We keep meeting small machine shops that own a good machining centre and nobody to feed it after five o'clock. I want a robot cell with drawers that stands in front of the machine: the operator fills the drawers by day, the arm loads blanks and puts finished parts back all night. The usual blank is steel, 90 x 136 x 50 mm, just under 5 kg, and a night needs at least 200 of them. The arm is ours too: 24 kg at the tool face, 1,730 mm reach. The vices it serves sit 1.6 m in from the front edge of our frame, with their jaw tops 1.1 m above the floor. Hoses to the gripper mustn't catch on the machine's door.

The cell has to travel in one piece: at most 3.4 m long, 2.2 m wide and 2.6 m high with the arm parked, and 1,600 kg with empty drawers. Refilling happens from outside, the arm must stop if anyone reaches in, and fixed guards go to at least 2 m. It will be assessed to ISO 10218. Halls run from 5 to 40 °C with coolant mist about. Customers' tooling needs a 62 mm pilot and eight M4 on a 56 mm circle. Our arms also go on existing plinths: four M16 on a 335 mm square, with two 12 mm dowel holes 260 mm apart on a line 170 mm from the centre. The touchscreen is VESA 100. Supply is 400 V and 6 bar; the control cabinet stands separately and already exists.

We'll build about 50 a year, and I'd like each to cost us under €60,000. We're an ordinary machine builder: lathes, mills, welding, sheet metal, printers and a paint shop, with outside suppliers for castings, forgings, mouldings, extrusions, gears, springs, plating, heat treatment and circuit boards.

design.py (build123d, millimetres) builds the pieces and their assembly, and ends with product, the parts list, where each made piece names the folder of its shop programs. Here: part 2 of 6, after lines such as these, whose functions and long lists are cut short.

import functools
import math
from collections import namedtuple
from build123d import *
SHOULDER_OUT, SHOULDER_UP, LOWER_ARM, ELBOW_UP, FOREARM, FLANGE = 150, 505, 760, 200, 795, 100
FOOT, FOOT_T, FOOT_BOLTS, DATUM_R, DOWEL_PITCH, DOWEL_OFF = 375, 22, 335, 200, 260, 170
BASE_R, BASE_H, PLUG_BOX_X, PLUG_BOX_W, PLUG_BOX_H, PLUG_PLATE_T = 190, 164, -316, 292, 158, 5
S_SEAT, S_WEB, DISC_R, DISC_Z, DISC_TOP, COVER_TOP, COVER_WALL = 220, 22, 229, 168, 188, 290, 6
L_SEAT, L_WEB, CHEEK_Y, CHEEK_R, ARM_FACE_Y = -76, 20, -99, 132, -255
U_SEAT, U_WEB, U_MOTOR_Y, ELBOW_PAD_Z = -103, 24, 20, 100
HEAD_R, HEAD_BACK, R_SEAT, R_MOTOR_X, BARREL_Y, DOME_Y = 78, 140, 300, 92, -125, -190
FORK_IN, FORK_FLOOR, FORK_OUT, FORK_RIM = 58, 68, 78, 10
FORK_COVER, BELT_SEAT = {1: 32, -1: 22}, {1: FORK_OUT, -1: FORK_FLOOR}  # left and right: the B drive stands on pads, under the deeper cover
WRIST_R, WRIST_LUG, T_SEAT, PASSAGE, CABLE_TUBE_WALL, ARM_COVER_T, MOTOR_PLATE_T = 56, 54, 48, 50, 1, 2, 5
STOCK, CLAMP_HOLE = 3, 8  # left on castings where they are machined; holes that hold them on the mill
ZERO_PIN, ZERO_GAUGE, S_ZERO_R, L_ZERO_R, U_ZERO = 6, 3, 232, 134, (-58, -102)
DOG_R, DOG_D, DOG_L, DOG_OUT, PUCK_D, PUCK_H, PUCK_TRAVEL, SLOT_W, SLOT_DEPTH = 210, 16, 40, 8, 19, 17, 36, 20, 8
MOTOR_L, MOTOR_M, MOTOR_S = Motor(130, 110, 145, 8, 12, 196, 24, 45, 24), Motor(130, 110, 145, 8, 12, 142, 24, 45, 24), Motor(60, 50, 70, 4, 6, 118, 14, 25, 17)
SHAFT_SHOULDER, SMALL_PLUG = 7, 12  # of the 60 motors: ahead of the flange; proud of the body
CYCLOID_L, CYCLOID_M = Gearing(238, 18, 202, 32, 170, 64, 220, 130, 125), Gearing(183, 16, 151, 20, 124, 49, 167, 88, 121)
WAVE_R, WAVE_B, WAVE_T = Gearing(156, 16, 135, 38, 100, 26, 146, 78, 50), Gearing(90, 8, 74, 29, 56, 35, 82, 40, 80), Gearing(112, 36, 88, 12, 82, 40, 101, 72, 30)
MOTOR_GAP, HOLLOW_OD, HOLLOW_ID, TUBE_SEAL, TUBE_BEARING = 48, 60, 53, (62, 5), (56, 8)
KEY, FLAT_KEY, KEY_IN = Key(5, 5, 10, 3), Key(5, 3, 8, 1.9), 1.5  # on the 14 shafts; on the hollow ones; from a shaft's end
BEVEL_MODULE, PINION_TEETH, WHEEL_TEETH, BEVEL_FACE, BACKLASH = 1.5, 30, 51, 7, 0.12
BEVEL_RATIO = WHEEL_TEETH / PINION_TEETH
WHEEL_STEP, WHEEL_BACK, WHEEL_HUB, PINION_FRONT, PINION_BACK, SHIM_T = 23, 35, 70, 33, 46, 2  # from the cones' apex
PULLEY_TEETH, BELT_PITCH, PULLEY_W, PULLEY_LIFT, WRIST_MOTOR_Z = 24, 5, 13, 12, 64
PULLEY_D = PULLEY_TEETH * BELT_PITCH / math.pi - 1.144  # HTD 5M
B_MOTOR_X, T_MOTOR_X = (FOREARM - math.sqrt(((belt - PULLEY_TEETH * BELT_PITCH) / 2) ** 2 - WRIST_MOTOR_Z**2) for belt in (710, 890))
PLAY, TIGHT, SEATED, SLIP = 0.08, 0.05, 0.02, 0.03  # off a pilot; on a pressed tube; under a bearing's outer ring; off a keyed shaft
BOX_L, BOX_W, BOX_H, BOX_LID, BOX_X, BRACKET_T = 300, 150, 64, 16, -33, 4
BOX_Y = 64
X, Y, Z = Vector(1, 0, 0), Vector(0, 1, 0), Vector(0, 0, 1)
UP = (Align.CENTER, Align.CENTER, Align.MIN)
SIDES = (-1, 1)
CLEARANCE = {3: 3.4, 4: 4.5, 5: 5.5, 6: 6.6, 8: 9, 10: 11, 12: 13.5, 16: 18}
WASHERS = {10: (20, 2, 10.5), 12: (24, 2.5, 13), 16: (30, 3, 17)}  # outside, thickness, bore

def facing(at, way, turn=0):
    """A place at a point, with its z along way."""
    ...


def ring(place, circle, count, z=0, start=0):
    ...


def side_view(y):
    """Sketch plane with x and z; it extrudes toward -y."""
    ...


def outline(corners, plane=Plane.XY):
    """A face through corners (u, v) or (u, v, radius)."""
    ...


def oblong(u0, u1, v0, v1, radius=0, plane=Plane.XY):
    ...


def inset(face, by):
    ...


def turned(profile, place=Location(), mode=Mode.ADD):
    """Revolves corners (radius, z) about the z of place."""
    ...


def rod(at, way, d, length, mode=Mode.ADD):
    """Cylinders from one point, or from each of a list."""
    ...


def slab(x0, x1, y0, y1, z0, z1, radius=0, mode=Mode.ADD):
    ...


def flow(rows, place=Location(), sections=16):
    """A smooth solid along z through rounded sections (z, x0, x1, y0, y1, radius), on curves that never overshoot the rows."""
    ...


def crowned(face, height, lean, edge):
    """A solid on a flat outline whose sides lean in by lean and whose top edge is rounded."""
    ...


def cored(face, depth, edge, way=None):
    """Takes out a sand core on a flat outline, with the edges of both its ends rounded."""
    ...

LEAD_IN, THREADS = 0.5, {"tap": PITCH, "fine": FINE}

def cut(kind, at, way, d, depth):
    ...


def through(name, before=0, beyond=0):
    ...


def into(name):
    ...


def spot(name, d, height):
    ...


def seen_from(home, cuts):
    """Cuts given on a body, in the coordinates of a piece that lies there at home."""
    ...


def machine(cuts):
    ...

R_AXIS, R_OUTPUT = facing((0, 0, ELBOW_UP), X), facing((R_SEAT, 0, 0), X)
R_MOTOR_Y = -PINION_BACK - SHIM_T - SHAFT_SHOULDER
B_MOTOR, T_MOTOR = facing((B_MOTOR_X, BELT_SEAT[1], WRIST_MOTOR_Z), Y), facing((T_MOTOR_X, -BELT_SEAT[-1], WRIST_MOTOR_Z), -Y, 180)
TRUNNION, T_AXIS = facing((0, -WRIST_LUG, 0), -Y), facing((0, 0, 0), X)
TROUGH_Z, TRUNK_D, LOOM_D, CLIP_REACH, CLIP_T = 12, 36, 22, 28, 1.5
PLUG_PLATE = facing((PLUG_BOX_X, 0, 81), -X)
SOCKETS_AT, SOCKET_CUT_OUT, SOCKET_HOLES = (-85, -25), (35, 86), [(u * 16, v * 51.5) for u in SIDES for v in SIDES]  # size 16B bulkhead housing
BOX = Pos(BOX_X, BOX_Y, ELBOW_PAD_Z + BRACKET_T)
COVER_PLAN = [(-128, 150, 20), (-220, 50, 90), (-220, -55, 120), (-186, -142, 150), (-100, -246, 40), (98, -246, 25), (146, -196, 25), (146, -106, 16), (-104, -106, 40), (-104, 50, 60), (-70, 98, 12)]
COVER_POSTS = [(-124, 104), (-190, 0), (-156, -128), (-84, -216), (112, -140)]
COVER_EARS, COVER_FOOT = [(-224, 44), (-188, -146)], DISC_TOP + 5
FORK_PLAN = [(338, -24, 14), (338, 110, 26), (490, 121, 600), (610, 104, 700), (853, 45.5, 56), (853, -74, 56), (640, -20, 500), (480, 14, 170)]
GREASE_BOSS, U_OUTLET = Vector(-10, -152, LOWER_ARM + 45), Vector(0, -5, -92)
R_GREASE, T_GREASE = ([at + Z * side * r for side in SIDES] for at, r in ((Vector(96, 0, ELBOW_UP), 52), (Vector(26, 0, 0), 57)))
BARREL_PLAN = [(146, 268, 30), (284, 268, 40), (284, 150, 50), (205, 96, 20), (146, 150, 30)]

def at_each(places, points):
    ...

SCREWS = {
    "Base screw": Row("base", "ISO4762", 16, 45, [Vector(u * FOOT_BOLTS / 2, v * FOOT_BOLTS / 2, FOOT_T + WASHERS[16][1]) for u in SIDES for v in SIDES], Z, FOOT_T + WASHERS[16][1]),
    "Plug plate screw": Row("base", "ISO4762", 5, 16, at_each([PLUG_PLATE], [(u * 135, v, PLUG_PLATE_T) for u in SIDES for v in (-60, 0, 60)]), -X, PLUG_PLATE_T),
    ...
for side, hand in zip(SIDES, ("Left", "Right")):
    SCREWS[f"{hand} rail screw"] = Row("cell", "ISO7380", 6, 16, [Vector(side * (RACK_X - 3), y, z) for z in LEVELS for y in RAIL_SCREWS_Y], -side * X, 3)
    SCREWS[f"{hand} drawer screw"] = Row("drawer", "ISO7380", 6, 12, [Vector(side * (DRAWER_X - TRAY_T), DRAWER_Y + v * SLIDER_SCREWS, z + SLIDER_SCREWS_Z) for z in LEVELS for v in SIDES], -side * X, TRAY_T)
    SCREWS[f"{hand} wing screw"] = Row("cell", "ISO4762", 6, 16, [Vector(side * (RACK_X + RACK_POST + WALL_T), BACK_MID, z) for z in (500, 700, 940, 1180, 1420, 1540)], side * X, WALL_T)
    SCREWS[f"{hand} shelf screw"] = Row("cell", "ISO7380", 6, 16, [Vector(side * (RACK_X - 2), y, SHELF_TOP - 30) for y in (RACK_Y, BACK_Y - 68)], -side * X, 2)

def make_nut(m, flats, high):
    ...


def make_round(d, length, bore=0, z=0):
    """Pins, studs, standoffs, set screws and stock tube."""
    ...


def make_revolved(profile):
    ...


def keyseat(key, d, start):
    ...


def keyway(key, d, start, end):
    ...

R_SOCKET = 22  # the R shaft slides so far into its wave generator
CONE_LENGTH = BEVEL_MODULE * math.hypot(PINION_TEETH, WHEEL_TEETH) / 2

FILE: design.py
def on_cone(teeth, modules, back=0):
    """(radius, z) so many modules over the pitch cone, back from the heel toward the apex."""
    angle, share = math.asin(BEVEL_MODULE * teeth / 2 / CONE_LENGTH), 1 - back / CONE_LENGTH
    point = Vector(modules * BEVEL_MODULE, CONE_LENGTH).rotate(Axis.Z, -math.degrees(angle)) * share
    return point.X, point.Y


def bevel_rim(teeth):
    return [on_cone(teeth, -1.8, BEVEL_FACE), on_cone(teeth, 1, BEVEL_FACE), on_cone(teeth, 1), on_cone(teeth, -2.5)]


def cut_bevel_teeth(teeth):
    """The gaps taper to the apex; their flanks are the involutes of the back cone."""
    r, z = on_cone(teeth, 0)
    back_cone, pressure = r * CONE_LENGTH / z, math.radians(20)
    involute = lambda radius: math.tan(angle := math.acos(min(back_cone * math.cos(pressure) / radius, 1))) - angle
    flank = []
    for modules in (-1.25, 0, 1.1):
        half = (math.pi * BEVEL_MODULE + BACKLASH) / 4 + back_cone * (involute(back_cone + modules * BEVEL_MODULE) - involute(back_cone))
        flank.append((modules * BEVEL_MODULE, half * (1 + modules * BEVEL_MODULE / back_cone)))
    sections = []
    for share in (0.8, 1.05):
        with BuildSketch(Plane(Vector(r, 0, z) * share, x_dir=(z, 0, -r), z_dir=(r, 0, z)), mode=Mode.PRIVATE) as section:
            with BuildLine():
                left, right = ([Vector(u, side * v) * share for u, v in flank] for side in SIDES)
                ThreePointArc(*left)
                Line(left[2], right[2])
                ThreePointArc(*right[::-1])
                Line(right[0], left[0])
            make_face()
        sections.append(section.sketch.wire())
    with PolarLocations(0, teeth):
        add(Solid.make_loft(sections, ruled=True), mode=Mode.SUBTRACT)


def meshed(wheel, pinion):
    """The wheel's place, turned so that its gaps take the pinion's teeth."""
    def bearing(of, seen_by):
        way = Plane(seen_by).to_local_coords(seen_by.position + Plane(of).z_dir)
        return math.degrees(math.atan2(way.Y, way.X))

    return wheel * Rot(0, 0, bearing(pinion, wheel) - (180 / PINION_TEETH - bearing(wheel, pinion)) / BEVEL_RATIO)


WHEEL_SCREW = facing((0, WHEEL_HUB / 2, WHEEL_BACK - 4), Y)
WHEEL_TAPS = [cut("tap", WHEEL_SCREW.position, Y, 4, 6)]


@functools.cache
def make_bevel_wheel():
    """It slides on over a key. The teeth push its lip against the shaft's end; the set screw only keeps it on."""
    rim, bore, hub = bevel_rim(WHEEL_TEETH), HOLLOW_OD / 2, WHEEL_HUB / 2
    with BuildPart() as p:
        turned([(bore - 2, rim[0][1]), *rim, (hub, 27), (hub, WHEEL_BACK), (bore + LEAD_IN, WHEEL_BACK), (bore, WHEEL_BACK - LEAD_IN), (bore, WHEEL_STEP), (bore - 2, WHEEL_STEP)])
        cut_bevel_teeth(WHEEL_TEETH)
        keyway(FLAT_KEY, HOLLOW_OD, WHEEL_STEP, WHEEL_BACK)
        machine(WHEEL_TAPS)
    return p.part


PINION_SCREW = facing((0, 12, PINION_BACK - 2.6), Y)
PINION_TAPS = [cut("tap", PINION_SCREW.position, Y, 3, 7)]


@functools.cache
def make_bevel_pinion():
    """The teeth push it back on its shim; the set screw only keeps it on."""
    rim, r = bevel_rim(PINION_TEETH), (MOTOR_S.shaft + SEATED) / 2
    with BuildPart() as p:
        turned([(r, PINION_FRONT), (rim[0][0] - 1, PINION_FRONT), *rim, (12, rim[-1][1]), (12, PINION_BACK), (r, PINION_BACK)])
        cut_bevel_teeth(PINION_TEETH)
        keyway(KEY, MOTOR_S.shaft, PINION_FRONT - 3, PINION_BACK)
        machine(PINION_TAPS)
    return p.part


def make_belt(motor_x):
    """On the line from the wrist's centre to the motor; z across the belt."""
    span = math.hypot(FOREARM - motor_x, WRIST_MOTOR_Z)
    with BuildPart() as p:
        with BuildSketch(), Locations((span / 2, 0)):
            SlotCenterToCenter(span, PULLEY_D + 4.4)
            SlotCenterToCenter(span, PULLEY_D + 0.06, mode=Mode.SUBTRACT)
        extrude(amount=4.5, both=True)
    return p.part


# ================================================================ base
PLUG_OPENING = (124, 64)
GREASE_HOLE = Rot(0, 0, 200) * facing((104, 0, 30), X)  # for the S grease hose
PLUG_BOX_FLOOR, PLUG_BOX_ROOF = 15, 13  # the roof is of one thickness, so that the side walls feed it, and takes the stop's slot
BASE_DRAINS = [cut("drill", ring(Location(), 290, 4, TROUGH_Z, 45), Z, CLAMP_HOLE, TROUGH_Z + STOCK)]
BASE_CUTS = [
    cut("face", (0, 0, 0), -Z, (420, 420), STOCK),
    cut("seat", (0, 0, S_SEAT - CYCLOID_L.output_h - S_WEB), -Z, 156, STOCK),
    cut("seat", (0, 0, BASE_H - 2), Z, 216, STOCK),
    cut("bore", (0, 0, BASE_H - 2), Z, CYCLOID_L.output, BASE_H - 2 - S_SEAT + CYCLOID_L.output_h),
    cut("seat", [p - Z * WASHERS[16][1] for p in SCREWS["Base screw"].points], Z, 32, STOCK),
    through("Base screw"), through("S output screw"), into("Plug plate screw"),
    cut("tap", SCREWS["Clip screw"].points[0] - Z * (CLIP_T + TROUGH_Z), -Z, 6, TROUGH_Z + 2),
    cut("ream", [(side * DOWEL_PITCH / 2, -DOWEL_OFF, 0) for side in SIDES], -Z, 12, 14), cut("drill", [(side * DOWEL_PITCH / 2, DOWEL_OFF, 0) for side in SIDES], -Z, 12, FOOT_T + STOCK),
    cut("slot", (-DOG_R, 0, PLUG_BOX_H), Z, (2 * PUCK_TRAVEL + PUCK_D - SLOT_W, SLOT_W), SLOT_DEPTH), cut("ream", (-S_ZERO_R, 0, PLUG_BOX_H), Z, ZERO_PIN, 8),
]


@functools.cache
def cast_base():
    with BuildPart() as p:
        slab(-FOOT / 2, FOOT / 2, -FOOT / 2, FOOT / 2, -STOCK, FOOT_T + 2, 14)
        rod((0, 0, -STOCK), Z, 2 * DATUM_R, FOOT_T + STOCK + 2)
        turned([(0, 20), (BASE_R + 1, 20), (BASE_R - 2, BASE_H), (0, BASE_H)])
        fillet(p.edges(Select.NEW), 8)
        slab(PLUG_BOX_X, -100, -PLUG_BOX_W / 2, PLUG_BOX_W / 2, 4, PLUG_BOX_H, 4)
        fillet(p.edges(Select.NEW), 4)
        add(crowned(oblong(PLUG_BOX_X, -274, -130, 130, 8, Plane.XY.offset(PLUG_BOX_H - 1)), 54, 3, 5))  # raised back
        fillet(p.edges(Select.NEW), 2)
        turned([(110, TROUGH_Z, 8), (BASE_R - 10, TROUGH_Z, 8), (BASE_R - 12, BASE_H + 1), (104, BASE_H + 1)], mode=Mode.SUBTRACT)  # trough for the harness
        turned([(0, -STOCK), (99, -STOCK), (92, 131, 10), (28, 131), (28, BASE_H - 5), (78, BASE_H - 5, 3), (78, BASE_H), (0, BASE_H)], mode=Mode.SUBTRACT)
        extrude(oblong(-PLUG_OPENING[0], PLUG_OPENING[0], 81 - PLUG_OPENING[1], 81 + PLUG_OPENING[1], 12, Plane.YZ.offset(PLUG_BOX_X)), 18, mode=Mode.SUBTRACT)
        cored(oblong(PLUG_BOX_X + 18, -125, -134, 134, 8, Plane.XY.offset(PLUG_BOX_FLOOR)), PLUG_BOX_H - PLUG_BOX_ROOF - PLUG_BOX_FLOOR, 3)
        cored(oblong(PLUG_BOX_X + 10, -284, -118, 118, 5, Plane.XY.offset(PLUG_BOX_H - 20)), 64, 3)
        with Locations(GREASE_HOLE):
            Cylinder(10, 22, mode=Mode.SUBTRACT)
    return p.part


def make_base():
    with BuildPart() as p:
        add(cast_base())
        machine(BASE_CUTS + BASE_DRAINS)
    return p.part


BOARD_AT, BOARD_SIZE, BOARD_HOLES = (75, -18), (84, 64), [(u * 36, v * 26) for u in SIDES for v in SIDES]
BOARD_PLUGS, BOARD_CELL_PLUG = [*[(10 * k - 26, -24) for k in range(6)], (-26, 24)], (22, 24)  # six encoders, the supply; the cell
AIR_PORT, GREASE_PORT, CELL_PORT, CELL_D, CELL_L, HOLDER_D = (75, 42), (108, 42), (26, 42), 26, 50, 32
# Push-in fittings. A bulkhead's barrel passes a plain hole, is held by a lock nut, and takes a second hose.
PushIn = namedtuple("PushIn", "hose m flats barrel d length elbow")
UNION, AIR_ELBOW, GRIPPER_ELBOW, STUD_FITTING = PushIn(8, 16, 19, 20, 16, 26, 0), PushIn(8, 16, 19, 20, 15, 21, 26), PushIn(6, 14, 17, 20, 14, 24, 26), PushIn(8, 10, 14, 6, 13, 20, 0)
HOSE_IN, BULKHEAD_NUT, BULKHEAD_PLAY = 12, 5, 0.4
PLUG_PLATE_CUTS = [*seen_from(PLUG_PLATE, [into("Socket screw")]), cut("ream", [(BOARD_AT[0] + u, BOARD_AT[1] + v, PLUG_PLATE_T) for u, v in BOARD_HOLES], Z, 4.2, PLUG_PLATE_T)]


def make_plug_plate():
    with BuildPart() as p:
        slab(-PLUG_BOX_W / 2 + 2, PLUG_BOX_W / 2 - 2, -76, 76, 0, PLUG_PLATE_T, 5)
        with BuildSketch():
            with Locations(*[(u, 0) for u in SOCKETS_AT]):
                RectangleRounded(*SOCKET_CUT_OUT, 2)
            with Locations(CELL_PORT):
                Circle(HOLDER_D / 2 + 0.2)
            with Locations(AIR_PORT, GREASE_PORT):
                Circle((UNION.m + BULKHEAD_PLAY) / 2)
        extrude(amount=PLUG_PLATE_T, mode=Mode.SUBTRACT)
        machine([*seen_from(PLUG_PLATE, [through("Plug plate screw")]), *PLUG_PLATE_CUTS])
    return p.part


def make_stop_puck():
    return make_round(PUCK_D, PUCK_H)


def make_clip(d):
    """Rubber-lined P-clip; the leads run along y."""
    with BuildPart() as p:
        slab(-CLIP_REACH - 7, 0, -7.5, 7.5, 0, CLIP_T)
        rod((0, -7.5, d / 2 + CLIP_T + 0.1), Y, d + 2 * CLIP_T, 15)
        rod((0, -7.5, d / 2 + CLIP_T + 0.1), Y, d, 15, Mode.SUBTRACT)
        rod((-CLIP_REACH, 0, 0), Z, CLEARANCE[6], CLIP_T, Mode.SUBTRACT)
    return p.part


def make_cell_holder():
    """Panel holder for a C cell, which is changed from outside; z = 0 on the panel."""
    r, bore = HOLDER_D / 2, CELL_D / 2 + 0.3
    with BuildPart() as p:
        turned([(0, -CELL_L - 8), (r - 1, -CELL_L - 8), (r - 1, -14), (r, -14), (r, 0), (r + 4, 0), (r + 4, 3), (r, 3), (r, 11), (bore, 11), (bore, -CELL_L), (0, -CELL_L)])
    return p.part


def make_cell_cap():
    """Its contact holds the cell down."""
    r = HOLDER_D / 2
    with BuildPart() as p:
        turned([(0, 0), (4, 0), (4, 11), (r, 11), (r, 4), (r + 3, 4), (r + 3, 15, 1.5), (0, 15)])
    return p.part


def make_socket():
    """Heavy-duty connector: bulkhead housing, lever and hood."""
    with BuildPart() as p:
        slab(-22, 22, -57, 57, 0, 5, 5)
        slab(-19, 19, -44, 44, 5, 30, 5)
        add(crowned(oblong(-21, 21, -46, 46, 6, Plane.XY.offset(30)), 55, 4, 8))
        slab(-24, 24, -8, 8, 14, 44, 2)
        rod((0, 0, 84), Z, 32, 22)
        slab(-17, 17, -42, 42, -14, 0, 3)
        rod([(*at, 0) for at in SOCKET_HOLES], Z, CLEARANCE[4], 5, Mode.SUBTRACT)
    return p.part


@functools.cache
def make_fitting(m, flats, d, length, elbow=0):
    """Screw-in fittings: gland, silencer; without flats, a slotted plug."""
    with BuildPart() as p:
        rod((0, 0, -6), Z, m, 6)
        rod((0, 0, 0), Z, d, length)
        if flats:
            with BuildSketch():
                RegularPolygon(flats / 2, 6, major_radius=False)
            extrude(amount=8)
        else:
            slab(-d / 4, d / 4, -1, 1, 1, length, mode=Mode.SUBTRACT)
        if elbow:
            rod((-d / 2 - 1, 0, length - d / 2 - 2), X, d - 2, elbow)
    return p.part


def hose_ends(fitting):
    """Where the outer and the inner hose bottom in it, with z pointing out of the collet."""
    branch = facing((fitting.elbow - fitting.d / 2 - 1, 0, fitting.length - fitting.d / 2 - 2), X)
    return [at * Pos(0, 0, -HOSE_IN) for at in (branch if fitting.elbow else Pos(0, 0, fitting.length), facing((0, 0, -fitting.barrel), -Z))]


@functools.cache
def make_push_in(fitting):
    """z = 0 on the wall."""
    hose, m, flats, barrel, d, length, elbow = fitting
    outer, inner = hose_ends(fitting)
    with BuildPart() as p:
        rod((0, 0, -barrel), Z, m, barrel)
        rod((0, 0, 0), Z, d, length)
        with BuildSketch():
            RegularPolygon(flats / 2, 6, major_radius=False)
        extrude(amount=4)
        if elbow:
            rod(outer.position + X * HOSE_IN, -X, d - 2, elbow)
            rod(outer.position, -X, hose - 2, outer.position.X + 2, Mode.SUBTRACT)
        rod((0, 0, -barrel), Z, hose - 2.4, barrel + outer.position.Z + 1, Mode.SUBTRACT)
        for end in (outer, inner)[:1 + (barrel > HOSE_IN)]:
            rod(end.position, Plane(end).z_dir, hose, HOSE_IN, Mode.SUBTRACT)
    return p.part


def make_stem_plug():
    r = UNION.hose / 2
    return make_revolved([(0, 0), (r, 0), (r, HOSE_IN + 2), (r + 2, HOSE_IN + 2), (r + 2, HOSE_IN + 10), (0, HOSE_IN + 10)])


def make_battery_board():
    with BuildPart() as p:
        slab(-BOARD_SIZE[0] / 2, BOARD_SIZE[0] / 2, -BOARD_SIZE[1] / 2, BOARD_SIZE[1] / 2, 0, 1.6)
        rod([(*at, 0) for at in BOARD_HOLES], Z, 3.2, 1.6, Mode.SUBTRACT)
    return p.part


# ================================================================ turret
HARNESS_D, HARNESS_AT, LEADS_AT, LEADS_HOLE, RISER_AT, RISER_HOLE = 50, (56, -195), (-140, 66), 40, (-52, -150), 44
GLAND_M, GLAND_THREAD, GLAND_H, GLAND_NUT = 63, 15, 30, (73, 7)
TURRET_CUTS = [
    cut("seat", (0, 0, S_SEAT), -Z, 244, STOCK),
    cut("bore", (0, 0, S_SEAT), -Z, CYCLOID_L.pilot, CYCLOID_L.pilot_h + 2),
    cut("bore", (0, 0, S_SEAT + CYCLOID_L.pilot_h + 2), -Z, MOTOR_L.pilot, 18),
    cut("seat", (SHOULDER_OUT, L_SEAT, SHOULDER_UP), -Y, 242, L_SEAT - CHEEK_Y),
    cut("bore", (SHOULDER_OUT, L_SEAT, SHOULDER_UP), -Y, CYCLOID_L.pilot, CYCLOID_L.pilot_h + 2),
    cut("bore", (SHOULDER_OUT, L_SEAT + CYCLOID_L.pilot_h + 2, SHOULDER_UP), -Y, MOTOR_L.pilot, 18),
    into("S case screw"), into("L case screw"), into("S motor screw"), into("L motor screw"), into("Turret cover screw"), into("Cover ear screw"), *[into(f"{axis} grease plug")._replace(depth=17) for axis in "SL"],
    cut("ream", (DOG_R, 0, DISC_Z), -Z, DOG_D, DOG_L - DOG_OUT), cut("ream", (-S_ZERO_R, 0, DISC_Z), -Z, ZERO_PIN, 20), cut("ream", (SHOULDER_OUT, CHEEK_Y, SHOULDER_UP + L_ZERO_R), -Y, ZERO_PIN, 41),
    cut("tap", [(SHOULDER_OUT + side * 20, -80, SHOULDER_UP + 150) for side in SIDES], Z, 10, 16), cut("tap", [(side * 16, DISC_R - 11, DISC_TOP + 22) for side in SIDES], Z, 10, 18),  # for stops that narrow the range of L and S
]
TURRET_CLAMPS = [cut("drill", [(x, y, DISC_TOP + 4) for x, y in ((-160, -50), (20, -175), (-20, 170), (110, -190), (-150, 110), (-100, -190), (202, 40), (60, 185))], Z, CLAMP_HOLE, DISC_TOP + 4 - DISC_Z),
                 cut("drill", [(x, CHEEK_Y, z) for x, z in ((-30, 330), (130, 330), (0, 440), (200, 352))], -Y, CLAMP_HOLE, 14)]
MOTOR_PADS = [cut("seat", (0, 0, S_SEAT + MOTOR_GAP), Z, 168, STOCK), cut("seat", (SHOULDER_OUT, L_SEAT + MOTOR_GAP, SHOULDER_UP), Y, 168, STOCK)]
MOTOR_LEAD_INS = [cut("taper", pad.points, pad.way, MOTOR_L.pilot, 1.5) for pad in MOTOR_PADS]


@functools.cache
def cast_turret():
    pad = S_SEAT + MOTOR_GAP
    with BuildPart() as p:
        turned([(0, DISC_Z), (DISC_R, DISC_Z), (DISC_R, DISC_TOP, 5), (204, DISC_TOP), (200, DISC_TOP + 4), (0, DISC_TOP + 4)])
        extrude(outline([(-104, -246, 40), (100, -246, 25), (150, -194, 25), (150, -100), (-190, -100), (-190, -140, 100)], Plane.XY.offset(DISC_Z)), DISC_TOP - DISC_Z)
        turned([(0, DISC_TOP), (142, DISC_TOP), (134, pad - 2, 22), (82, pad - 2, 2), (82, pad + 2), (0, pad + 2)])
        fillet(p.edges(Select.NEW), 8)
        extrude(outline([(-78, DISC_TOP), (190, DISC_TOP), (190, 292, 80), (268, 446), (SHOULDER_OUT, SHOULDER_UP), (43, 582), (-78, 310, 80)], side_view(CHEEK_Y + 14)), 14)
        turned([(0, -23), (CHEEK_R, -23, 3), (CHEEK_R, 0, 4), (123, 1, 3), (122, 26, 6), (110, 27, 3), (108, 45, 10), (82, 46, 2), (82, MOTOR_GAP + 2), (0, MOTOR_GAP + 2)], facing((SHOULDER_OUT, L_SEAT, SHOULDER_UP), Y))
        extrude(outline([(CHEEK_Y + 4, DISC_TOP), (118, DISC_TOP), (118, 285, 40), (10, 418, 60), (CHEEK_Y + 4, 418)], Plane.YZ.offset(156)), 32)  # front rib
        extrude(outline([(96, DISC_TOP), (122, DISC_TOP), (122, 280, 20), (96, 290)], Plane.YZ.offset(60)), 110)
        fillet(p.edges(Select.NEW), 2)
        rod((DOG_R, 0, DISC_Z), Z, 2 * DOG_D, DOG_L)
        slab(SHOULDER_OUT - 32, SHOULDER_OUT + 32, CHEEK_Y, L_SEAT + 16, SHOULDER_UP + 118, SHOULDER_UP + 150, 5)  # lug for the zero pin and a range stop
        slab(-DISC_R - 12, -DISC_R + 10, -18, 18, DISC_Z, DISC_TOP - 2, 5)  # lug for the zero pin
        rod([(*at, DISC_Z) for at in COVER_EARS], Z, 22, COVER_FOOT - DISC_Z)
        slab(-30, 30, DISC_R - 24, DISC_R + 2, DISC_Z, DISC_TOP + 22, 3)  # pad for a second dog
        rod([(*at, DISC_TOP - 2) for at in COVER_POSTS], Z, 22, COVER_TOP - COVER_WALL - DISC_TOP + 2)
        fillet(p.edges(Select.NEW), 4)
        turned([(0, DISC_Z), (128, DISC_Z), (125, S_SEAT - STOCK, 2), (98, S_SEAT - STOCK), (98, pad - 17, 3), (52, pad - 17), (52, pad + 2), (0, pad + 2)], mode=Mode.SUBTRACT)
        turned([(0, -23), (118, -23), (118, -STOCK, 3), (98, -STOCK), (98, 31, 3), (52, 31), (52, MOTOR_GAP + 2), (0, MOTOR_GAP + 2)], facing((SHOULDER_OUT, L_SEAT, SHOULDER_UP), Y), Mode.SUBTRACT)
        rod((*RISER_AT, DISC_Z), Z, RISER_HOLE, 30, Mode.SUBTRACT)  # the harness comes up here
    return p.part


def make_turret():
    with BuildPart() as p:
        add(cast_turret())
        machine(TURRET_CUTS + MOTOR_PADS + MOTOR_LEAD_INS + TURRET_CLAMPS)
    return p.part


TURRET_COVER_CUTS = [through("Turret cover screw"), through("Cover ear screw")]


def turret_cover_form():
    """Its outside, and the opening of its hollow."""
    rim = outline(COVER_PLAN, Plane.XY.offset(COVER_FOOT))
    with BuildPart(mode=Mode.PRIVATE) as p:
        add(crowned(rim, COVER_TOP - COVER_FOOT, 2, 10))
        with Locations(*[(*at, COVER_FOOT) for at in COVER_EARS]):
            Cone(13, 12.5, COVER_WALL, align=UP)
    return p.part, inset(rim, COVER_WALL)


@functools.cache
def cast_turret_cover():
    outside, opening = turret_cover_form()
    with BuildPart() as p:
        add(outside)
        add(crowned(opening, COVER_TOP - COVER_FOOT - COVER_WALL, 2, 4), mode=Mode.SUBTRACT)
        turned([(0, DISC_TOP), (149, DISC_TOP), (144, S_SEAT + MOTOR_GAP + 2), (0, S_SEAT + MOTOR_GAP + 2)], mode=Mode.SUBTRACT)
        rod((*HARNESS_AT, COVER_TOP - 20), Z, GLAND_M + 2, 30, Mode.SUBTRACT)
        rod((*LEADS_AT, COVER_TOP - 20), Z, LEADS_HOLE, 30, Mode.SUBTRACT)
    return p.part


def make_sleeve_gland():
    """Conduit gland whose cap closes a collet on the sleeve; z = 0 on the cover."""
    r, bore = GLAND_M / 2, HARNESS_D / 2
    with BuildPart() as p:
        turned([(bore + 2, -GLAND_THREAD), (r, -GLAND_THREAD), (r, 0), (r + 5, 0), (r + 5, 2), (r, 2), (r, 14), (r + 2, 14), (r + 2, GLAND_H, 5), (bore, GLAND_H), (bore, -4)])
        add([Pos(0, 0, z) * make_nut(GLAND_M - 2, 68, 8) for z in (2, 14)])
    return p.part


def make_grommet(hole, wall):
    r = hole / 2
    with BuildPart() as p:
        turned([(r - 3, -wall - 3), (r + 3, -wall - 3), (r + 3, -wall), (r, -wall), (r, 0), (r + 4, 0), (r + 3, 3), (r - 3, 3)])
    return p.part


@functools.cache
def make_bush(hole, bore, length, squeeze=0.3):
    """Rubber bush, squeezed into its hole up to its collar on z = 0."""
    r = hole / 2 + squeeze
    with BuildPart() as p:
        turned([(bore / 2, -3), (r + 2.5, -3), (r + 2.5, 0), (r, 0), (r, length - 1), (r - 0.8, length), (bore / 2, length)])
    return p.part


def make_turret_cover():
    with BuildPart() as p:
        add(cast_turret_cover())
        machine(TURRET_COVER_CUTS)
    return p.part


# ================================================================ lower arm: the origin on L, z up the arm
ARM_ROWS = [(-10, -108, 108, -176, -110, 12), (60, -104, 100, -182, -110, 12), (130, -101, 74, -206, -114, 12), (200, -100, 50, -238, -140, 12), (262, -100, 36, ARM_FACE_Y - 2, -156, 12),
            (390, -100, 32, ARM_FACE_Y - 2, -157, 12), (505, -99, 34, ARM_FACE_Y - 2, -156, 12), (590, -91, 44, -214, -142, 12), (655, -82, 58, -180, -112, 12), (710, -80, 74, -158, -107, 12), (765, -86, 86, -145, -107, 12)]
ARM_CHANNEL = [(70, -80, 74, -290, -168, 14), (130, -83, 56, -290, -168, 14), (200, -82, 32, -290, -184, 14), (262, -80, 14, -290, -200, 14), (505, -79, 14, -290, -200, 14), (590, -73, 26, -290, -176, 14), (645, -64, 36, -290, -155, 14), (675, -48, 24, -290, -152, 14), (690, -30, 6, -290, -152, 14)]
# The arm is a closed box under its channel; the core stands on two prints in the inner face. A thick panel rims both holes: 36 MPa there at the rated torque of S.
ARM_CORE = [(150, -84, 50, -161, -131, 5), (200, -86, 36, -175, -150, 5), (262, -86, 22, -191, -166, 5), (390, -86, 18, -191, -167, 5), (505, -85, 20, -191, -166, 5), (590, -77, 30, -167, -152, 5), (645, -68, 40, -146, -126, 5)]
ARM_MID, CORE_HOLES_Z, CORE_HOLE_D, ARM_PANEL_W, ARM_PANEL_Y = -33, (303, 432), 52, 90, (-151, -178)
ARM_PADS = [facing((x, -194, z), way) for x, way in ((-104, -X), (39, X)) for z in (295, 415)]  # for the user's cable clamps
ARM_LUGS = [(Pos(0, -138, LOWER_ARM) * Rot(0, -angle, 0) * Pos(100, 0, 0)).position for angle in (165, 205)]  # for stops that narrow the range of U
L_FLOOR = L_SEAT - CYCLOID_L.output_h
ARM_CLAMPS = [cut("drill", [(ARM_MID, -204, z) for z in (200, 368, 570)], -Y, CLAMP_HOLE, 70)]

LOWER_ARM_CUTS = [
    cut("seat", (0, L_FLOOR + 12, 0), Y, 206, 24), cut("bore", (0, L_FLOOR + 12, 0), Y, CYCLOID_L.output, 12),
    cut("seat", (0, U_SEAT, LOWER_ARM), Y, 196, STOCK), cut("bore", (0, U_SEAT, LOWER_ARM), Y, CYCLOID_M.pilot, CYCLOID_M.pilot_h + 2),
    cut("seat", (0, L_FLOOR - L_WEB, 0), -Y, 156, STOCK), cut("face", (-34, ARM_FACE_Y, 385), -Y, (170, 340), STOCK + 2),
    through("L output screw"), into("U case screw"), into("Arm cover screw"), into("U grease plug"), cut("drill", GREASE_BOSS, -Y, 4, 30), cut("tap", ARM_LUGS, -Y, 10, 20),
    cut("ream", (0, -112, L_ZERO_R), Y, ZERO_PIN, 12), cut("ream", (U_ZERO[0], -108, LOWER_ARM + U_ZERO[1]), Y, ZERO_PIN, 12),
    into("L outlet plug")._replace(depth=L_WEB + 3), *[cut("tap", at_each([at], [(side * 9, 0, 0) for side in SIDES]), Plane(at).z_dir, 6, 9) for at in ARM_PADS],
]


def arm_panel():
    half, (face, back) = ARM_PANEL_W / 2, ARM_PANEL_Y
    with BuildPart(mode=Mode.PRIVATE) as p:
        extrude(oblong(ARM_MID - half, ARM_MID + half, CORE_HOLES_Z[0] - half - 8, CORE_HOLES_Z[1] + half + 8, half - 4, side_view(face)), face - back)
        fillet(p.faces().filter_by(Plane.XZ).edges(), 2)
    return p.part


@functools.cache
def cast_lower_arm():
    with BuildPart() as p:
        add(flow(ARM_ROWS, sections=24))
        turned([(0, 106), (116, 106, 3), (113, 172, 10), (0, 172)], facing((0, 0, 0), -Y))
        turned([(0, 101), (95, 101, 2), (93, 147, 10), (0, 147)], facing((0, 0, LOWER_ARM), -Y))
        fillet(p.edges(Select.NEW), 8)
        rod(GREASE_BOSS, Y, 24, 12)
        fillet(p.edges(Select.NEW), 4)
        rod(ARM_LUGS, Y, 26, 30)
        extrude([oblong(-17, 17, -10, 10, 6, Plane(at)) for at in ARM_PADS], -10)
        add(flow(ARM_CHANNEL, sections=30), mode=Mode.SUBTRACT)
        add(flow(ARM_CORE, sections=20), mode=Mode.SUBTRACT)
        turned([(0, 162), (76, 162), (78, 160.5), (90, 160.5, 3), (98, 200), (0, 200)], facing((0, 0, 0), -Y), Mode.SUBTRACT)
        turned([(0, 100), (100, 100), (100, 125, 3), (82, 125), (82, 137, 3), (0, 137)], facing((0, 0, 0), -Y), Mode.SUBTRACT)
        turned([(0, 100), (CYCLOID_M.pilot / 2 - STOCK, 100), (CYCLOID_M.pilot / 2 - STOCK, 122, 3), (0, 122)], facing((0, 0, LOWER_ARM), -Y), Mode.SUBTRACT)
        add(arm_panel())
        fillet(p.edges(Select.NEW), 2.5)
        rod(ARM_CLAMPS[0].points[1] + Y * 8, Y, 26, 30)  # post round the middle clamping hole
        rod([(ARM_MID, ARM_PANEL_Y[0], z) for z in CORE_HOLES_Z], -Y, CORE_HOLE_D, ARM_PANEL_Y[0] - ARM_PANEL_Y[1], Mode.SUBTRACT)
    return p.part


def make_lower_arm():
    with BuildPart() as p:
        add(cast_lower_arm())
        machine(LOWER_ARM_CUTS + ARM_CLAMPS)
    return p.part


ARM_COVER, SLEEVE_AT = facing((0, ARM_FACE_Y, 0), -Y), (ARM_MID, -227.5)


def make_sleeve_clamp():
    """Split rubber block that the cover squeezes round the sleeve; its peg sits in the arm's middle clamping hole."""
    with BuildPart() as p:
        slab(-31, 31, -28.1, 27.6, -30, 30, 3)
        rod((0, 27, 0), Y, CLAMP_HOLE, 10)
        rod((0, 0, -30), Z, HARNESS_D, 60, Mode.SUBTRACT)
    return p.part


def make_arm_cover():
    with BuildPart() as p:
        slab(-98, 30, 262, 508, 0, ARM_COVER_T, 6)
        machine(seen_from(ARM_COVER, [through("Arm cover screw")]))
    return p.part


# ================================================================ elbow: the origin on U, x along the forearm
NECK = Rot(0, 52.5, 0)
NECK_ROWS = [(0, -74, 84, -50, 16, 16), (95, -46, 84, -50, 16, 18), (180, -20, 78, -50, 30, 22), (250, -28, 70, -50, 46, 28), (292, -30, 52, -46, 44, 30)]
U_FLOOR = U_SEAT + CYCLOID_M.output_h
# The leads leave by holes that pass their plugs, shut by split bushes: U and R by two clamping holes opened after milling, the wrist's by a cored one.
U_CLAMPS, R_CLAMPS, WRIST_LEADS = [(104, 62), (128, 12)], [(-95, 180), (-95, 226)], (146, 72)
ELBOW_CLAMPS = [cut("drill", [(x, -50, z) for x, z in U_CLAMPS], -Y, CLAMP_HOLE, 76), cut("drill", [(284, *at) for at in R_CLAMPS], X, CLAMP_HOLE, 138)]
WRIST_BUSH, WRIST_LEADS_HOLE, WRIST_BUNDLE = facing((WRIST_LEADS[0], 29, WRIST_LEADS[1]), -Y), 28, 15  # four leads of 6
U_BUSH, U_LEADS_HOLE = facing((U_CLAMPS[0][0], 23, U_CLAMPS[0][1]), -Y), 32
R_BUSH, R_LEADS_HOLE = facing((146, *R_CLAMPS[0]), X), 24
LEAD_HOLES = [cut("drill", at.position, -Plane(at).z_dir, d, 22) for at, d in ((U_BUSH, U_LEADS_HOLE), (R_BUSH, R_LEADS_HOLE))]
HOLE_PLUG_D = CLAMP_HOLE + 1.2  # rubber, before it is squeezed into its hole
ELBOW_PLUGS = [*[facing(p + way, way) for c in ELBOW_CLAMPS for p in c.points for way in [-c.way]], facing((U_CLAMPS[1][0], 15, U_CLAMPS[1][1]), -Y), facing((147, *R_CLAMPS[1]), X)]
ELBOW_CUTS = [
    cut("seat", (0, U_FLOOR - 8, 0), -Y, 154, 12), cut("bore", (0, U_FLOOR - 8, 0), -Y, CYCLOID_M.output, 8),
    cut("face", (215, BARREL_Y, 182), -Y, (160, 190), STOCK),
    cut("seat", (0, U_MOTOR_Y, 0), Y, 184, 30), cut("bore", (0, U_MOTOR_Y, 0), Y, MOTOR_M.pilot, U_MOTOR_Y - U_FLOOR - U_WEB),
    cut("seat", (R_SEAT, 0, ELBOW_UP), X, 164, STOCK), cut("bore", (R_SEAT, 0, ELBOW_UP), X, WAVE_R.pilot, WAVE_R.pilot_h + 2),
    cut("seat", (HEAD_BACK, 0, ELBOW_UP), -X, 138, 12), cut("bore", (HEAD_BACK, 0, ELBOW_UP), -X, 90, 3), cut("bore", (HEAD_BACK + 3, 0, ELBOW_UP), -X, 78 - SEATED, 10),
    through("U output screw"), into("U motor screw"), into("R case screw"), into("Gear case screw"), into("Dome screw"), into("Bracket screw"), into("U outlet plug"), cut("drill", U_OUTLET, -Z, 6, 40),
    cut("tap", [(-114, -26, z) for z in (-21, -6, 42, 57)], -X, 8, 16), cut("tap", [(x, y, ELBOW_UP + 84) for x in (168, 238) for y in (-35, 35)], Z, 6, 12),
    cut("tap", (-72, -28, -86), -X, 10, 16), cut("ream", (U_ZERO[0], -10, U_ZERO[1]), Y, ZERO_PIN, 38), cut("ream", (R_SEAT - 10, 0, ELBOW_UP + HEAD_R), Z, ZERO_GAUGE, 6),
]


@functools.cache
def cast_elbow_housing():
    with BuildPart() as p:
        turned([(0, -71), (94, -71, 3), (96, -44, 8), (88, -34, 8), (88, U_MOTOR_Y + 2, 5), (0, U_MOTOR_Y + 2)], facing((0, 0, 0), Y))
        add(flow(NECK_ROWS, NECK, 10))
        fillet(p.edges(Select.NEW), 8)
        turned([(0, HEAD_BACK - 2), (67, HEAD_BACK - 2), (HEAD_R - 3, HEAD_BACK + 16, 14), (HEAD_R - 3, R_SEAT - 24), (HEAD_R, R_SEAT - 20), (HEAD_R, R_SEAT + 2), (0, R_SEAT + 2)], R_AXIS)
        fillet(p.edges(Select.NEW), 8)
        extrude(outline(BARREL_PLAN, side_view(-22)), -BARREL_Y - 20)
        extrude(outline([(-114, -34, 4), (-70, -48), (-40, 60), (-114, 70, 4)], side_view(-13)), 26)  # accessory pad
        slab(-27, 42, -50, -2, 70, ELBOW_PAD_Z, 6)
        fillet(p.edges(Select.NEW), 4)
        slab(-72, -44, -46, -10, -96, -50, 6)  # lug for the zero pin and a range stop
        fillet(p.edges(Select.NEW), 4)
        slab(-72, -44, -46, -10, -110, -96, 6)
        rod(U_OUTLET, Z, 20, 10)
        for x in (168, 238):
            slab(x - 12, x + 12, -52, 52, ELBOW_UP + 50, ELBOW_UP + 84, 11)
        add(flow([(z, x0 + 9, x1 - 9, y0 + 9, y1 - 9, r - 8) for z, x0, x1, y0, y1, r in [(100, -44, 84, -50, 16, 18), *NECK_ROWS[2:4], (275, -30, 58, -48, 44, 30)]], NECK, 8), mode=Mode.SUBTRACT)
        turned([(0, HEAD_BACK - 2), (35, HEAD_BACK - 2), (35, HEAD_BACK + 18), (62, HEAD_BACK + 18, 8), (62, 250), (WAVE_R.pilot / 2 - STOCK, 260), (WAVE_R.pilot / 2 - STOCK, R_SEAT + 2), (0, R_SEAT + 2)], R_AXIS, Mode.SUBTRACT)
        extrude(outline([(162, 254, 18), (256, 254, 18), (268, 160, 30), (205, 113, 10), (162, 156, 16)], side_view(-34)), -BARREL_Y, mode=Mode.SUBTRACT)
        turned([(0, -71), (74, -71), (74, -65, 3), (59, -65), (59, -57, 3), (22, -57), (22, -27), (52, -27, 3), (52, U_MOTOR_Y + 2), (0, U_MOTOR_Y + 2)], facing((0, 0, 0), Y), Mode.SUBTRACT)
        rod((WRIST_LEADS[0], 0, WRIST_LEADS[1]), Y, WRIST_LEADS_HOLE, 40, Mode.SUBTRACT)
    return p.part


def make_elbow_housing():
    with BuildPart() as p:
        add(cast_elbow_housing())
        machine(ELBOW_CUTS + ELBOW_CLAMPS + LEAD_HOLES)
    return p.part


SPOUT = facing((196, -163, 166), Vector(-1, 0, -1.1).normalized())
SPOUT_L, COLLAR_L, COLLAR_D, BAND_W = 84, 16, 56, 12  # the mouth is a slit collar, which a band closes on the sleeve


def make_elbow_dome():
    flange = outline(BARREL_PLAN, side_view(BARREL_Y))
    with BuildPart() as p:
        extrude(flange, 7)
        add(crowned(outline([(160, 254, 30), (270, 254, 34), (270, 156, 44), (206, 114, 30), (160, 156, 30)], side_view(BARREL_Y)), BARREL_Y - DOME_Y, 5, 22))
        turned([(0, 0), (27, 0), (31, 30), (31, SPOUT_L - COLLAR_L, 2), (COLLAR_D / 2, SPOUT_L - COLLAR_L), (COLLAR_D / 2, SPOUT_L, 1), (0, SPOUT_L)], SPOUT)
        add(crowned(outline([(164, 250, 26), (266, 250, 30), (266, 158, 40), (206, 119, 26), (164, 158, 26)], side_view(BARREL_Y)), BARREL_Y - DOME_Y - 4, 5, 18), mode=Mode.SUBTRACT)
        turned([(0, 2), (22, 2), (HARNESS_D / 2 + 1.5, 30), (HARNESS_D / 2 + 1.5, SPOUT_L - COLLAR_L - 6), (HARNESS_D / 2, SPOUT_L - COLLAR_L), (HARNESS_D / 2, SPOUT_L), (0, SPOUT_L)], SPOUT, Mode.SUBTRACT)
        with Locations(*[SPOUT * Pos(0, 0, SPOUT_L - COLLAR_L + 1) * Rot(0, 0, angle) for angle in (0, 60, 120)]):
            Box(COLLAR_D + 2, 2, COLLAR_L, align=UP, mode=Mode.SUBTRACT)
        machine([through("Dome screw")])
    return p.part


def make_sleeve_band():
    """Worm-drive hose band."""
    r = COLLAR_D / 2
    with BuildPart() as p:
        turned([(r, 0), (r + 0.8, 0), (r + 0.8, BAND_W), (r, BAND_W)])
        slab(-9, 9, r + 0.2, r + 9, 0, BAND_W, 2)
        rod((9, r + 5, BAND_W / 2), X, 7, 6)
    return p.part


GEAR_CASE_BACK, TUBE_SEAT_D, TUBE_SEAT_L = 54, 56, 9
GEAR_CASE_CUTS = [
    cut("face", (HEAD_BACK + 3, 0, ELBOW_UP), X, (140, 140), STOCK), cut("spigot", (HEAD_BACK, 0, ELBOW_UP), X, (90 - PLAY, 140), 3),
    cut("bore", (HEAD_BACK + 3, 0, ELBOW_UP), X, 80, 35), cut("bore", (GEAR_CASE_BACK + 12, 0, ELBOW_UP), X, HOLLOW_ID, 13), cut("bore", (GEAR_CASE_BACK, 0, ELBOW_UP), -X, TUBE_SEAT_D, TUBE_SEAT_L),
    cut("face", (R_MOTOR_X - 2, R_MOTOR_Y, ELBOW_UP), -Y, (74, 110), STOCK), cut("bore", (R_MOTOR_X, R_MOTOR_Y, ELBOW_UP), -Y, MOTOR_S.pilot, 25.5),
    through("Gear case screw"), into("R motor screw"), *[into(name)._replace(depth=16) for name in ("R grease plug", "R vent plug")],
]


@functools.cache
def cast_gear_case():
    with BuildPart() as p:
        turned([(0, GEAR_CASE_BACK), (34, GEAR_CASE_BACK, 2), (36, GEAR_CASE_BACK + 6, 2), (47, GEAR_CASE_BACK + 8, 10), (48, HEAD_BACK - 10, 2), (66, HEAD_BACK - 10, 2), (66, HEAD_BACK + 5), (0, HEAD_BACK + 5)], R_AXIS)
        extrude(outline([(GEAR_CASE_BACK + 2, ELBOW_UP - 52, 28), (HEAD_BACK - 14, ELBOW_UP - 52, 6), (HEAD_BACK - 14, ELBOW_UP + 52, 6), (GEAR_CASE_BACK + 2, ELBOW_UP + 52, 28)], side_view(-38)), 19)
        rod((R_MOTOR_X, -14, ELBOW_UP), -Y, 66, 26)
        rod(R_GREASE[0], Z, 16, (R_GREASE[1] - R_GREASE[0]).Z)
        turned([(0, GEAR_CASE_BACK), (23, GEAR_CASE_BACK), (23, GEAR_CASE_BACK + 12), (38, GEAR_CASE_BACK + 12, 4), (38, HEAD_BACK + 5), (0, HEAD_BACK + 5)], R_AXIS, Mode.SUBTRACT)
        rod((R_MOTOR_X, -20, ELBOW_UP), -Y, 44, 40, Mode.SUBTRACT)
    return p.part


def make_gear_case():
    with BuildPart() as p:
        add(cast_gear_case())
        machine(GEAR_CASE_CUTS)
    return p.part


# The R shaft is pressed into its ball bearing alone. The wheel and the wave generator slide on over keys, so that no press goes through the reducer.
R_SHAFT_X, R_COLLAR_END, KEYED_R = R_MOTOR_X + WHEEL_STEP, R_SEAT - WAVE_R.pilot_h, (HOLLOW_OD - SLIP) / 2
R_SHAFT = [(r, x - R_SHAFT_X) for r, x in ((HOLLOW_ID / 2, R_SHAFT_X), (KEYED_R - LEAD_IN, R_SHAFT_X), (KEYED_R, R_SHAFT_X + LEAD_IN), (KEYED_R, HEAD_BACK + 1), (30.005, HEAD_BACK + 2), (30.005, HEAD_BACK + 13), (31.5, HEAD_BACK + 13),
                                           (31.5, R_COLLAR_END), (KEYED_R, R_COLLAR_END), (KEYED_R, R_COLLAR_END + R_SOCKET - 1), (KEYED_R - 1, R_COLLAR_END + R_SOCKET), (HOLLOW_ID / 2, R_COLLAR_END + R_SOCKET))]
R_SHAFT_KEYS = (KEY_IN, R_COLLAR_END + 6 - R_SHAFT_X)


def cable_tube_profile(seat, length):
    """seat: the corners of its short pressed end. The rest passes that seat freely, and a 20 degree nose opens the lip seal that follows."""
    return [(PASSAGE / 2, 0), *seat, (TUBE_R, seat[-1][1]), (TUBE_R, length - 2), (TUBE_R - 0.7, length), (PASSAGE / 2, length)]


T_TUBE_X, T_TUBE_SEAT_D, T_TUBE_SEAT_L, T_TUBE_COLLAR = 10.5, 52, 6.5, 2
TUBE_R, R_PRESSED, T_PRESSED = PASSAGE / 2 + CABLE_TUBE_WALL, (TUBE_SEAT_D + TIGHT) / 2, (T_TUBE_SEAT_D + TIGHT) / 2
R_TUBE = cable_tube_profile([(R_PRESSED, 0), (R_PRESSED, TUBE_SEAT_L - 1), (R_PRESSED - 0.4, TUBE_SEAT_L)], R_SEAT + WAVE_R.output_h + 8 - GEAR_CASE_BACK)
T_TUBE = cable_tube_profile([(T_PRESSED - 0.4, 0), (T_PRESSED, 1), (T_PRESSED, T_TUBE_SEAT_L), (27.5, T_TUBE_SEAT_L), (27.5, T_TUBE_SEAT_L + T_TUBE_COLLAR)], T_SEAT + WAVE_T.output_h - 0.5 - T_TUBE_X)


def make_r_shaft():
    with BuildPart() as p:
        turned(R_SHAFT)
        for start in R_SHAFT_KEYS:
            keyseat(FLAT_KEY, HOLLOW_OD, start)
    return p.part


def make_r_cable_tube():
    return make_revolved(R_TUBE)


def make_t_cable_tube():
    return make_revolved(T_TUBE)


# ================================================================ valve box
BRACKET_CUTS = [into("Valve screw"), into("Terminal screw")]
BRACKET = Pos(0, 0, ELBOW_PAD_Z)
FITTINGS = {"Box gland": [BOX * facing((8, -BOX_L / 2, 46), -Y)], "Air elbow": [BOX * facing((36, -BOX_L / 2, 22), -Y)], "Silencer": [BOX * facing((-24, -BOX_L / 2, 28), -Y)],
            "Gripper air elbow": [*[BOX * facing((x, BOX_L / 2, z), Y) for x, z in ((-36, 46), (36, 22))], *[BOX * facing((BOX_W / 2, y, 32), X, 90) for y in (42, 78)]],
            "Blanking plug": [BOX * facing((-BOX_W / 2, y, z), -X) for y, z in ((10, 46), (4, 22), (-132, 12))], "Gland plug": [BOX * facing((-BOX_W / 2, 36, 38), -X)]}
FITTING_SIZES = {"Box gland": (16, 22, 22, 26, 30), "Silencer": (10, 17, 13, 24, 0), "Blanking plug": (10, 0, 16, 3, 0), "Gland plug": (16, 0, 26, 3, 0)}
BULKHEADS, BOX_WALL = {"Air elbow": AIR_ELBOW, "Gripper air elbow": GRIPPER_ELBOW}, 2
BOX_TAPS = seen_from(BOX, [into("Lid screw"), *[cut("fine", at.position, Plane(at).z_dir, m, 7) for name, (m, *_) in FITTING_SIZES.items() for at in FITTINGS[name]]])
BOX_HOLES = seen_from(BOX, [cut("drill", at.position, Plane(at).z_dir, fitting.m + BULKHEAD_PLAY, BOX_WALL) for name, fitting in BULKHEADS.items() for at in FITTINGS[name]])


def make_box_bracket():
    with BuildPart() as p:
        slab(BOX_X - BOX_W / 2, BOX_X + BOX_W / 2, BOX_Y - BOX_L / 2, BOX_Y + BOX_L / 2, 0, BRACKET_T, 6)
        machine(seen_from(BRACKET, [through("Bracket screw"), *BRACKET_CUTS]))
    return p.part


def make_valve_box():
    with BuildPart() as p:
        slab(-BOX_W / 2, BOX_W / 2, -BOX_L / 2, BOX_L / 2, 0, BOX_H, 5)
        slab(BOX_WALL - BOX_W / 2, BOX_W / 2 - BOX_WALL, BOX_WALL - BOX_L / 2, BOX_L / 2 - BOX_WALL, BOX_WALL, BOX_H, 3, Mode.SUBTRACT)
        rod([Vector(at.X, at.Y, 2) for at in BOX_TAPS[0].points], Z, 14, BOX_H + BOX_LID - 14)
        for c in BOX_TAPS[1:]:
            rod(c.points, -c.way, c.d + 6, 7)  # welded nuts
        machine([*BOX_TAPS, *BOX_HOLES, *seen_from(BOX, [through(name) for name in ("Bracket screw", "Valve screw", "Terminal screw")])])
    return p.part


def make_box_lid():
    with BuildPart() as p:
        add(crowned(oblong(-BOX_W / 2, BOX_W / 2, -BOX_L / 2, BOX_L / 2, 5, Plane.XY.offset(BOX_H + 2)), BOX_LID - 2, 0, 3))
        slab(1.5 - BOX_W / 2, BOX_W / 2 - 1.5, 1.5 - BOX_L / 2, BOX_L / 2 - 1.5, BOX_H, BOX_H + 2, 4)  # foamed seal
        slab(4 - BOX_W / 2, BOX_W / 2 - 4, 4 - BOX_L / 2, BOX_L / 2 - 4, BOX_H, BOX_H + BOX_LID - 1.5, 2, Mode.SUBTRACT)
        rod(BOX_TAPS[0].points, Z, 22, 13)
        machine(seen_from(BOX, [spot("Lid screw", 14, 4), through("Lid screw")]))
    return p.part


def make_valve_block():
    with BuildPart() as p:
        slab(-56, 0, 2, 118, 2, 14, 2)
        for y in (28, 64):
            slab(-60, 14, y, y + 28, 14, 50, 2)
        machine(seen_from(BOX, [through("Valve screw")]))
    return p.part


def make_terminal_strip():
    with BuildPart() as p:
        slab(-45, -11, -117, -33, 2, 8)
        for k in range(8):
            slab(-50, -6, 7 * k - 102, 7 * k - 96, 8, 42)
        machine(seen_from(BOX, [through("Terminal screw")]))
    return p.part


# ================================================================ forearm: the origin on R above U
R_FLOOR = R_SEAT + WAVE_R.output_h
FOREARM_CLAMPS = [cut("drill", [(x, FORK_FLOOR, z) for x, z in ((420, 15), (620, 45), (700, 20))], Y, CLAMP_HOLE, 2 * FORK_FLOOR), cut("drill", [(R_FLOOR - 3, side * 38, -53) for side in SIDES], -X, CLAMP_HOLE, 16)]
BAY_FLOOR, BAY_FLOOR_T, BAY_FRONT, FORK_GAP_X = 25, 5, 562, 574
# The wrist's leads leave the passage through the left wall and end in the plug block. The motors' own short leads reach it through a hatch beside the B motor
BAY_BUSH, BAY_BUSH_HOLE, HATCH_X = facing((368, FORK_FLOOR, 12), -Y), 24, (431, 456)
B_PAD = [(HATCH_X[1], 26, 4), (BAY_FRONT, 26, 4), (BAY_FRONT, 106), (490, 115), (HATCH_X[1], 113)]
BLOCK_PLUGS, BLOCK_PLUG_Z, BLOCK_PLUG_REACH = [13 * (1.5 - k) for k in range(4)], 18, 15  # from the lowest up
KEY_HOLES = cut("drill", [Vector(FORK_GAP_X + 1, p.Y, p.Z) for p in SCREWS["R output screw"].points if p.Z > BAY_FLOOR], X, CLAMP_HOLE, 14)  # to the two screws in the motor bay
FOREARM_PLUGS = [*[facing((p.X, side * (FORK_FLOOR - 1), p.Z), -side * Y) for p in FOREARM_CLAMPS[0].points for side in SIDES], *[facing(p - X * 3, -X) for p in KEY_HOLES.points]]
B_BEARING_Y = -61  # its outer ring slides in a plain bore, so that only the reducer locates the wrist
FOREARM_CUTS = [
    cut("bore", (R_FLOOR - 3, 0, 0), -X, WAVE_R.output, 3),
    *[cut("face", (600, side * FORK_OUT, 26), side * Y, (540, 220), STOCK) for side in SIDES],
    cut("bore", (FOREARM, BELT_SEAT[1], 0), Y, WAVE_B.pilot, BELT_SEAT[1] - FORK_IN + 1),
    cut("bore", (FOREARM, -71, 0), -Y, 90 + SEATED, 71 - FORK_IN + 1),
    KEY_HOLES, cut("ream", (R_FLOOR + 4, 0, HEAD_R - 2), Z, ZERO_GAUGE, 6), cut("ream", (FOREARM, FORK_FLOOR - 5, 61), Z, ZERO_GAUGE, 8),
    through("R output screw"), *[into(name)._replace(depth=12) for name in ("B case screw", "B plate screw", "T plate screw", "Plug block screw")], into("Left cheek screw"), into("Right cheek screw"),
]


@functools.cache
def cast_forearm():
    with BuildPart() as p:
        extrude(outline(FORK_PLAN, side_view(FORK_OUT + 2)), 2 * FORK_OUT + 4)
        turned([(0, R_FLOOR - 3), (HEAD_R - 2, R_FLOOR - 3), (HEAD_R - 2, R_FLOOR + 14, 6), (58, R_FLOOR + 50, 30), (52, 470), (0, 470)], T_AXIS)
        extrude(outline([(385, -90), (520, -90), (520, 8), (476, 8, 100), (385, -52)], side_view(62)), 124, mode=Mode.SUBTRACT)
        turned([(0, R_FLOOR - 5), (28, R_FLOOR - 5), (28, R_FLOOR + 14), (46, R_FLOOR + 14, 2), (46, 640), (0, 640)], T_AXIS, Mode.SUBTRACT)
        slab(R_FLOOR + 14, 640, -47, 47, BAY_FLOOR, BAY_FLOOR + BAY_FLOOR_T)  # shuts the motor bay off from the hose passage
        slab(BAY_FRONT - 10, 640, -47, 47, BAY_FLOOR, 47)
        slab(FORK_GAP_X, 900, -FORK_IN, FORK_IN, -90, 140, 50, Mode.SUBTRACT)
        for side in SIDES:
            cored(inset(outline(FORK_PLAN, side_view(side * FORK_FLOOR)), FORK_RIM), 18, 2, side * Y)
        for side in SIDES:
            slab(R_FLOOR + 11, 390, *sorted((side * 29, side * 47)), -90, -45, mode=Mode.SUBTRACT)  # behind the clamping holes
        rod((FOREARM, FORK_FLOOR - 1, 0), Y, 104, FORK_OUT - FORK_FLOOR + 3)
        extrude(outline(B_PAD, side_view(FORK_OUT + 2)), FORK_OUT - FORK_FLOOR + 3)
        rod((FOREARM, 1 - FORK_FLOOR, 0), -Y, 104, 4)
        rod((FOREARM, 0, 0), Y, WAVE_B.pilot - 2 * STOCK, 80, Mode.SUBTRACT)
        rod((FOREARM, 0, 0), -Y, 83, 80, Mode.SUBTRACT)
        cored(outline([(356, BAY_FLOOR + BAY_FLOOR_T, 4), (356, 102, 12), (490, 111, 300), (BAY_FRONT, 101, 10), (BAY_FRONT, BAY_FLOOR + BAY_FLOOR_T, 4)], side_view(FORK_IN + 1)), 2 * FORK_IN + 2, 3)  # motor bay
        rod(BAY_BUSH.position, -Y, BAY_BUSH_HOLE, 32, Mode.SUBTRACT)
        with BuildSketch(side_view(FORK_OUT + 2)):
            add(oblong(*HATCH_X, WRIST_MOTOR_Z - 32, WRIST_MOTOR_Z + 32, 5))
            add(oblong(HATCH_X[1] - 5, B_MOTOR_X, WRIST_MOTOR_Z - 12, WRIST_MOTOR_Z + 12))
        extrude(amount=25, mode=Mode.SUBTRACT)
        with BuildSketch(*[Plane(at * Pos(0, 0, 7)) for at in (B_MOTOR, T_MOTOR)]):  # windows for the motors and their plugs
            RectangleRounded(MOTOR_S.flange + 6, MOTOR_S.flange + 4, 5)
            RectangleRounded(MOTOR_S.flange / 2 + SMALL_PLUG + 3, 24, 3, align=(Align.MAX, Align.CENTER))
        extrude(amount=-30, mode=Mode.SUBTRACT)
    return p.part


def make_forearm():
    with BuildPart() as p:
        add(cast_forearm())
        machine(FOREARM_CUTS + FOREARM_CLAMPS)
    return p.part
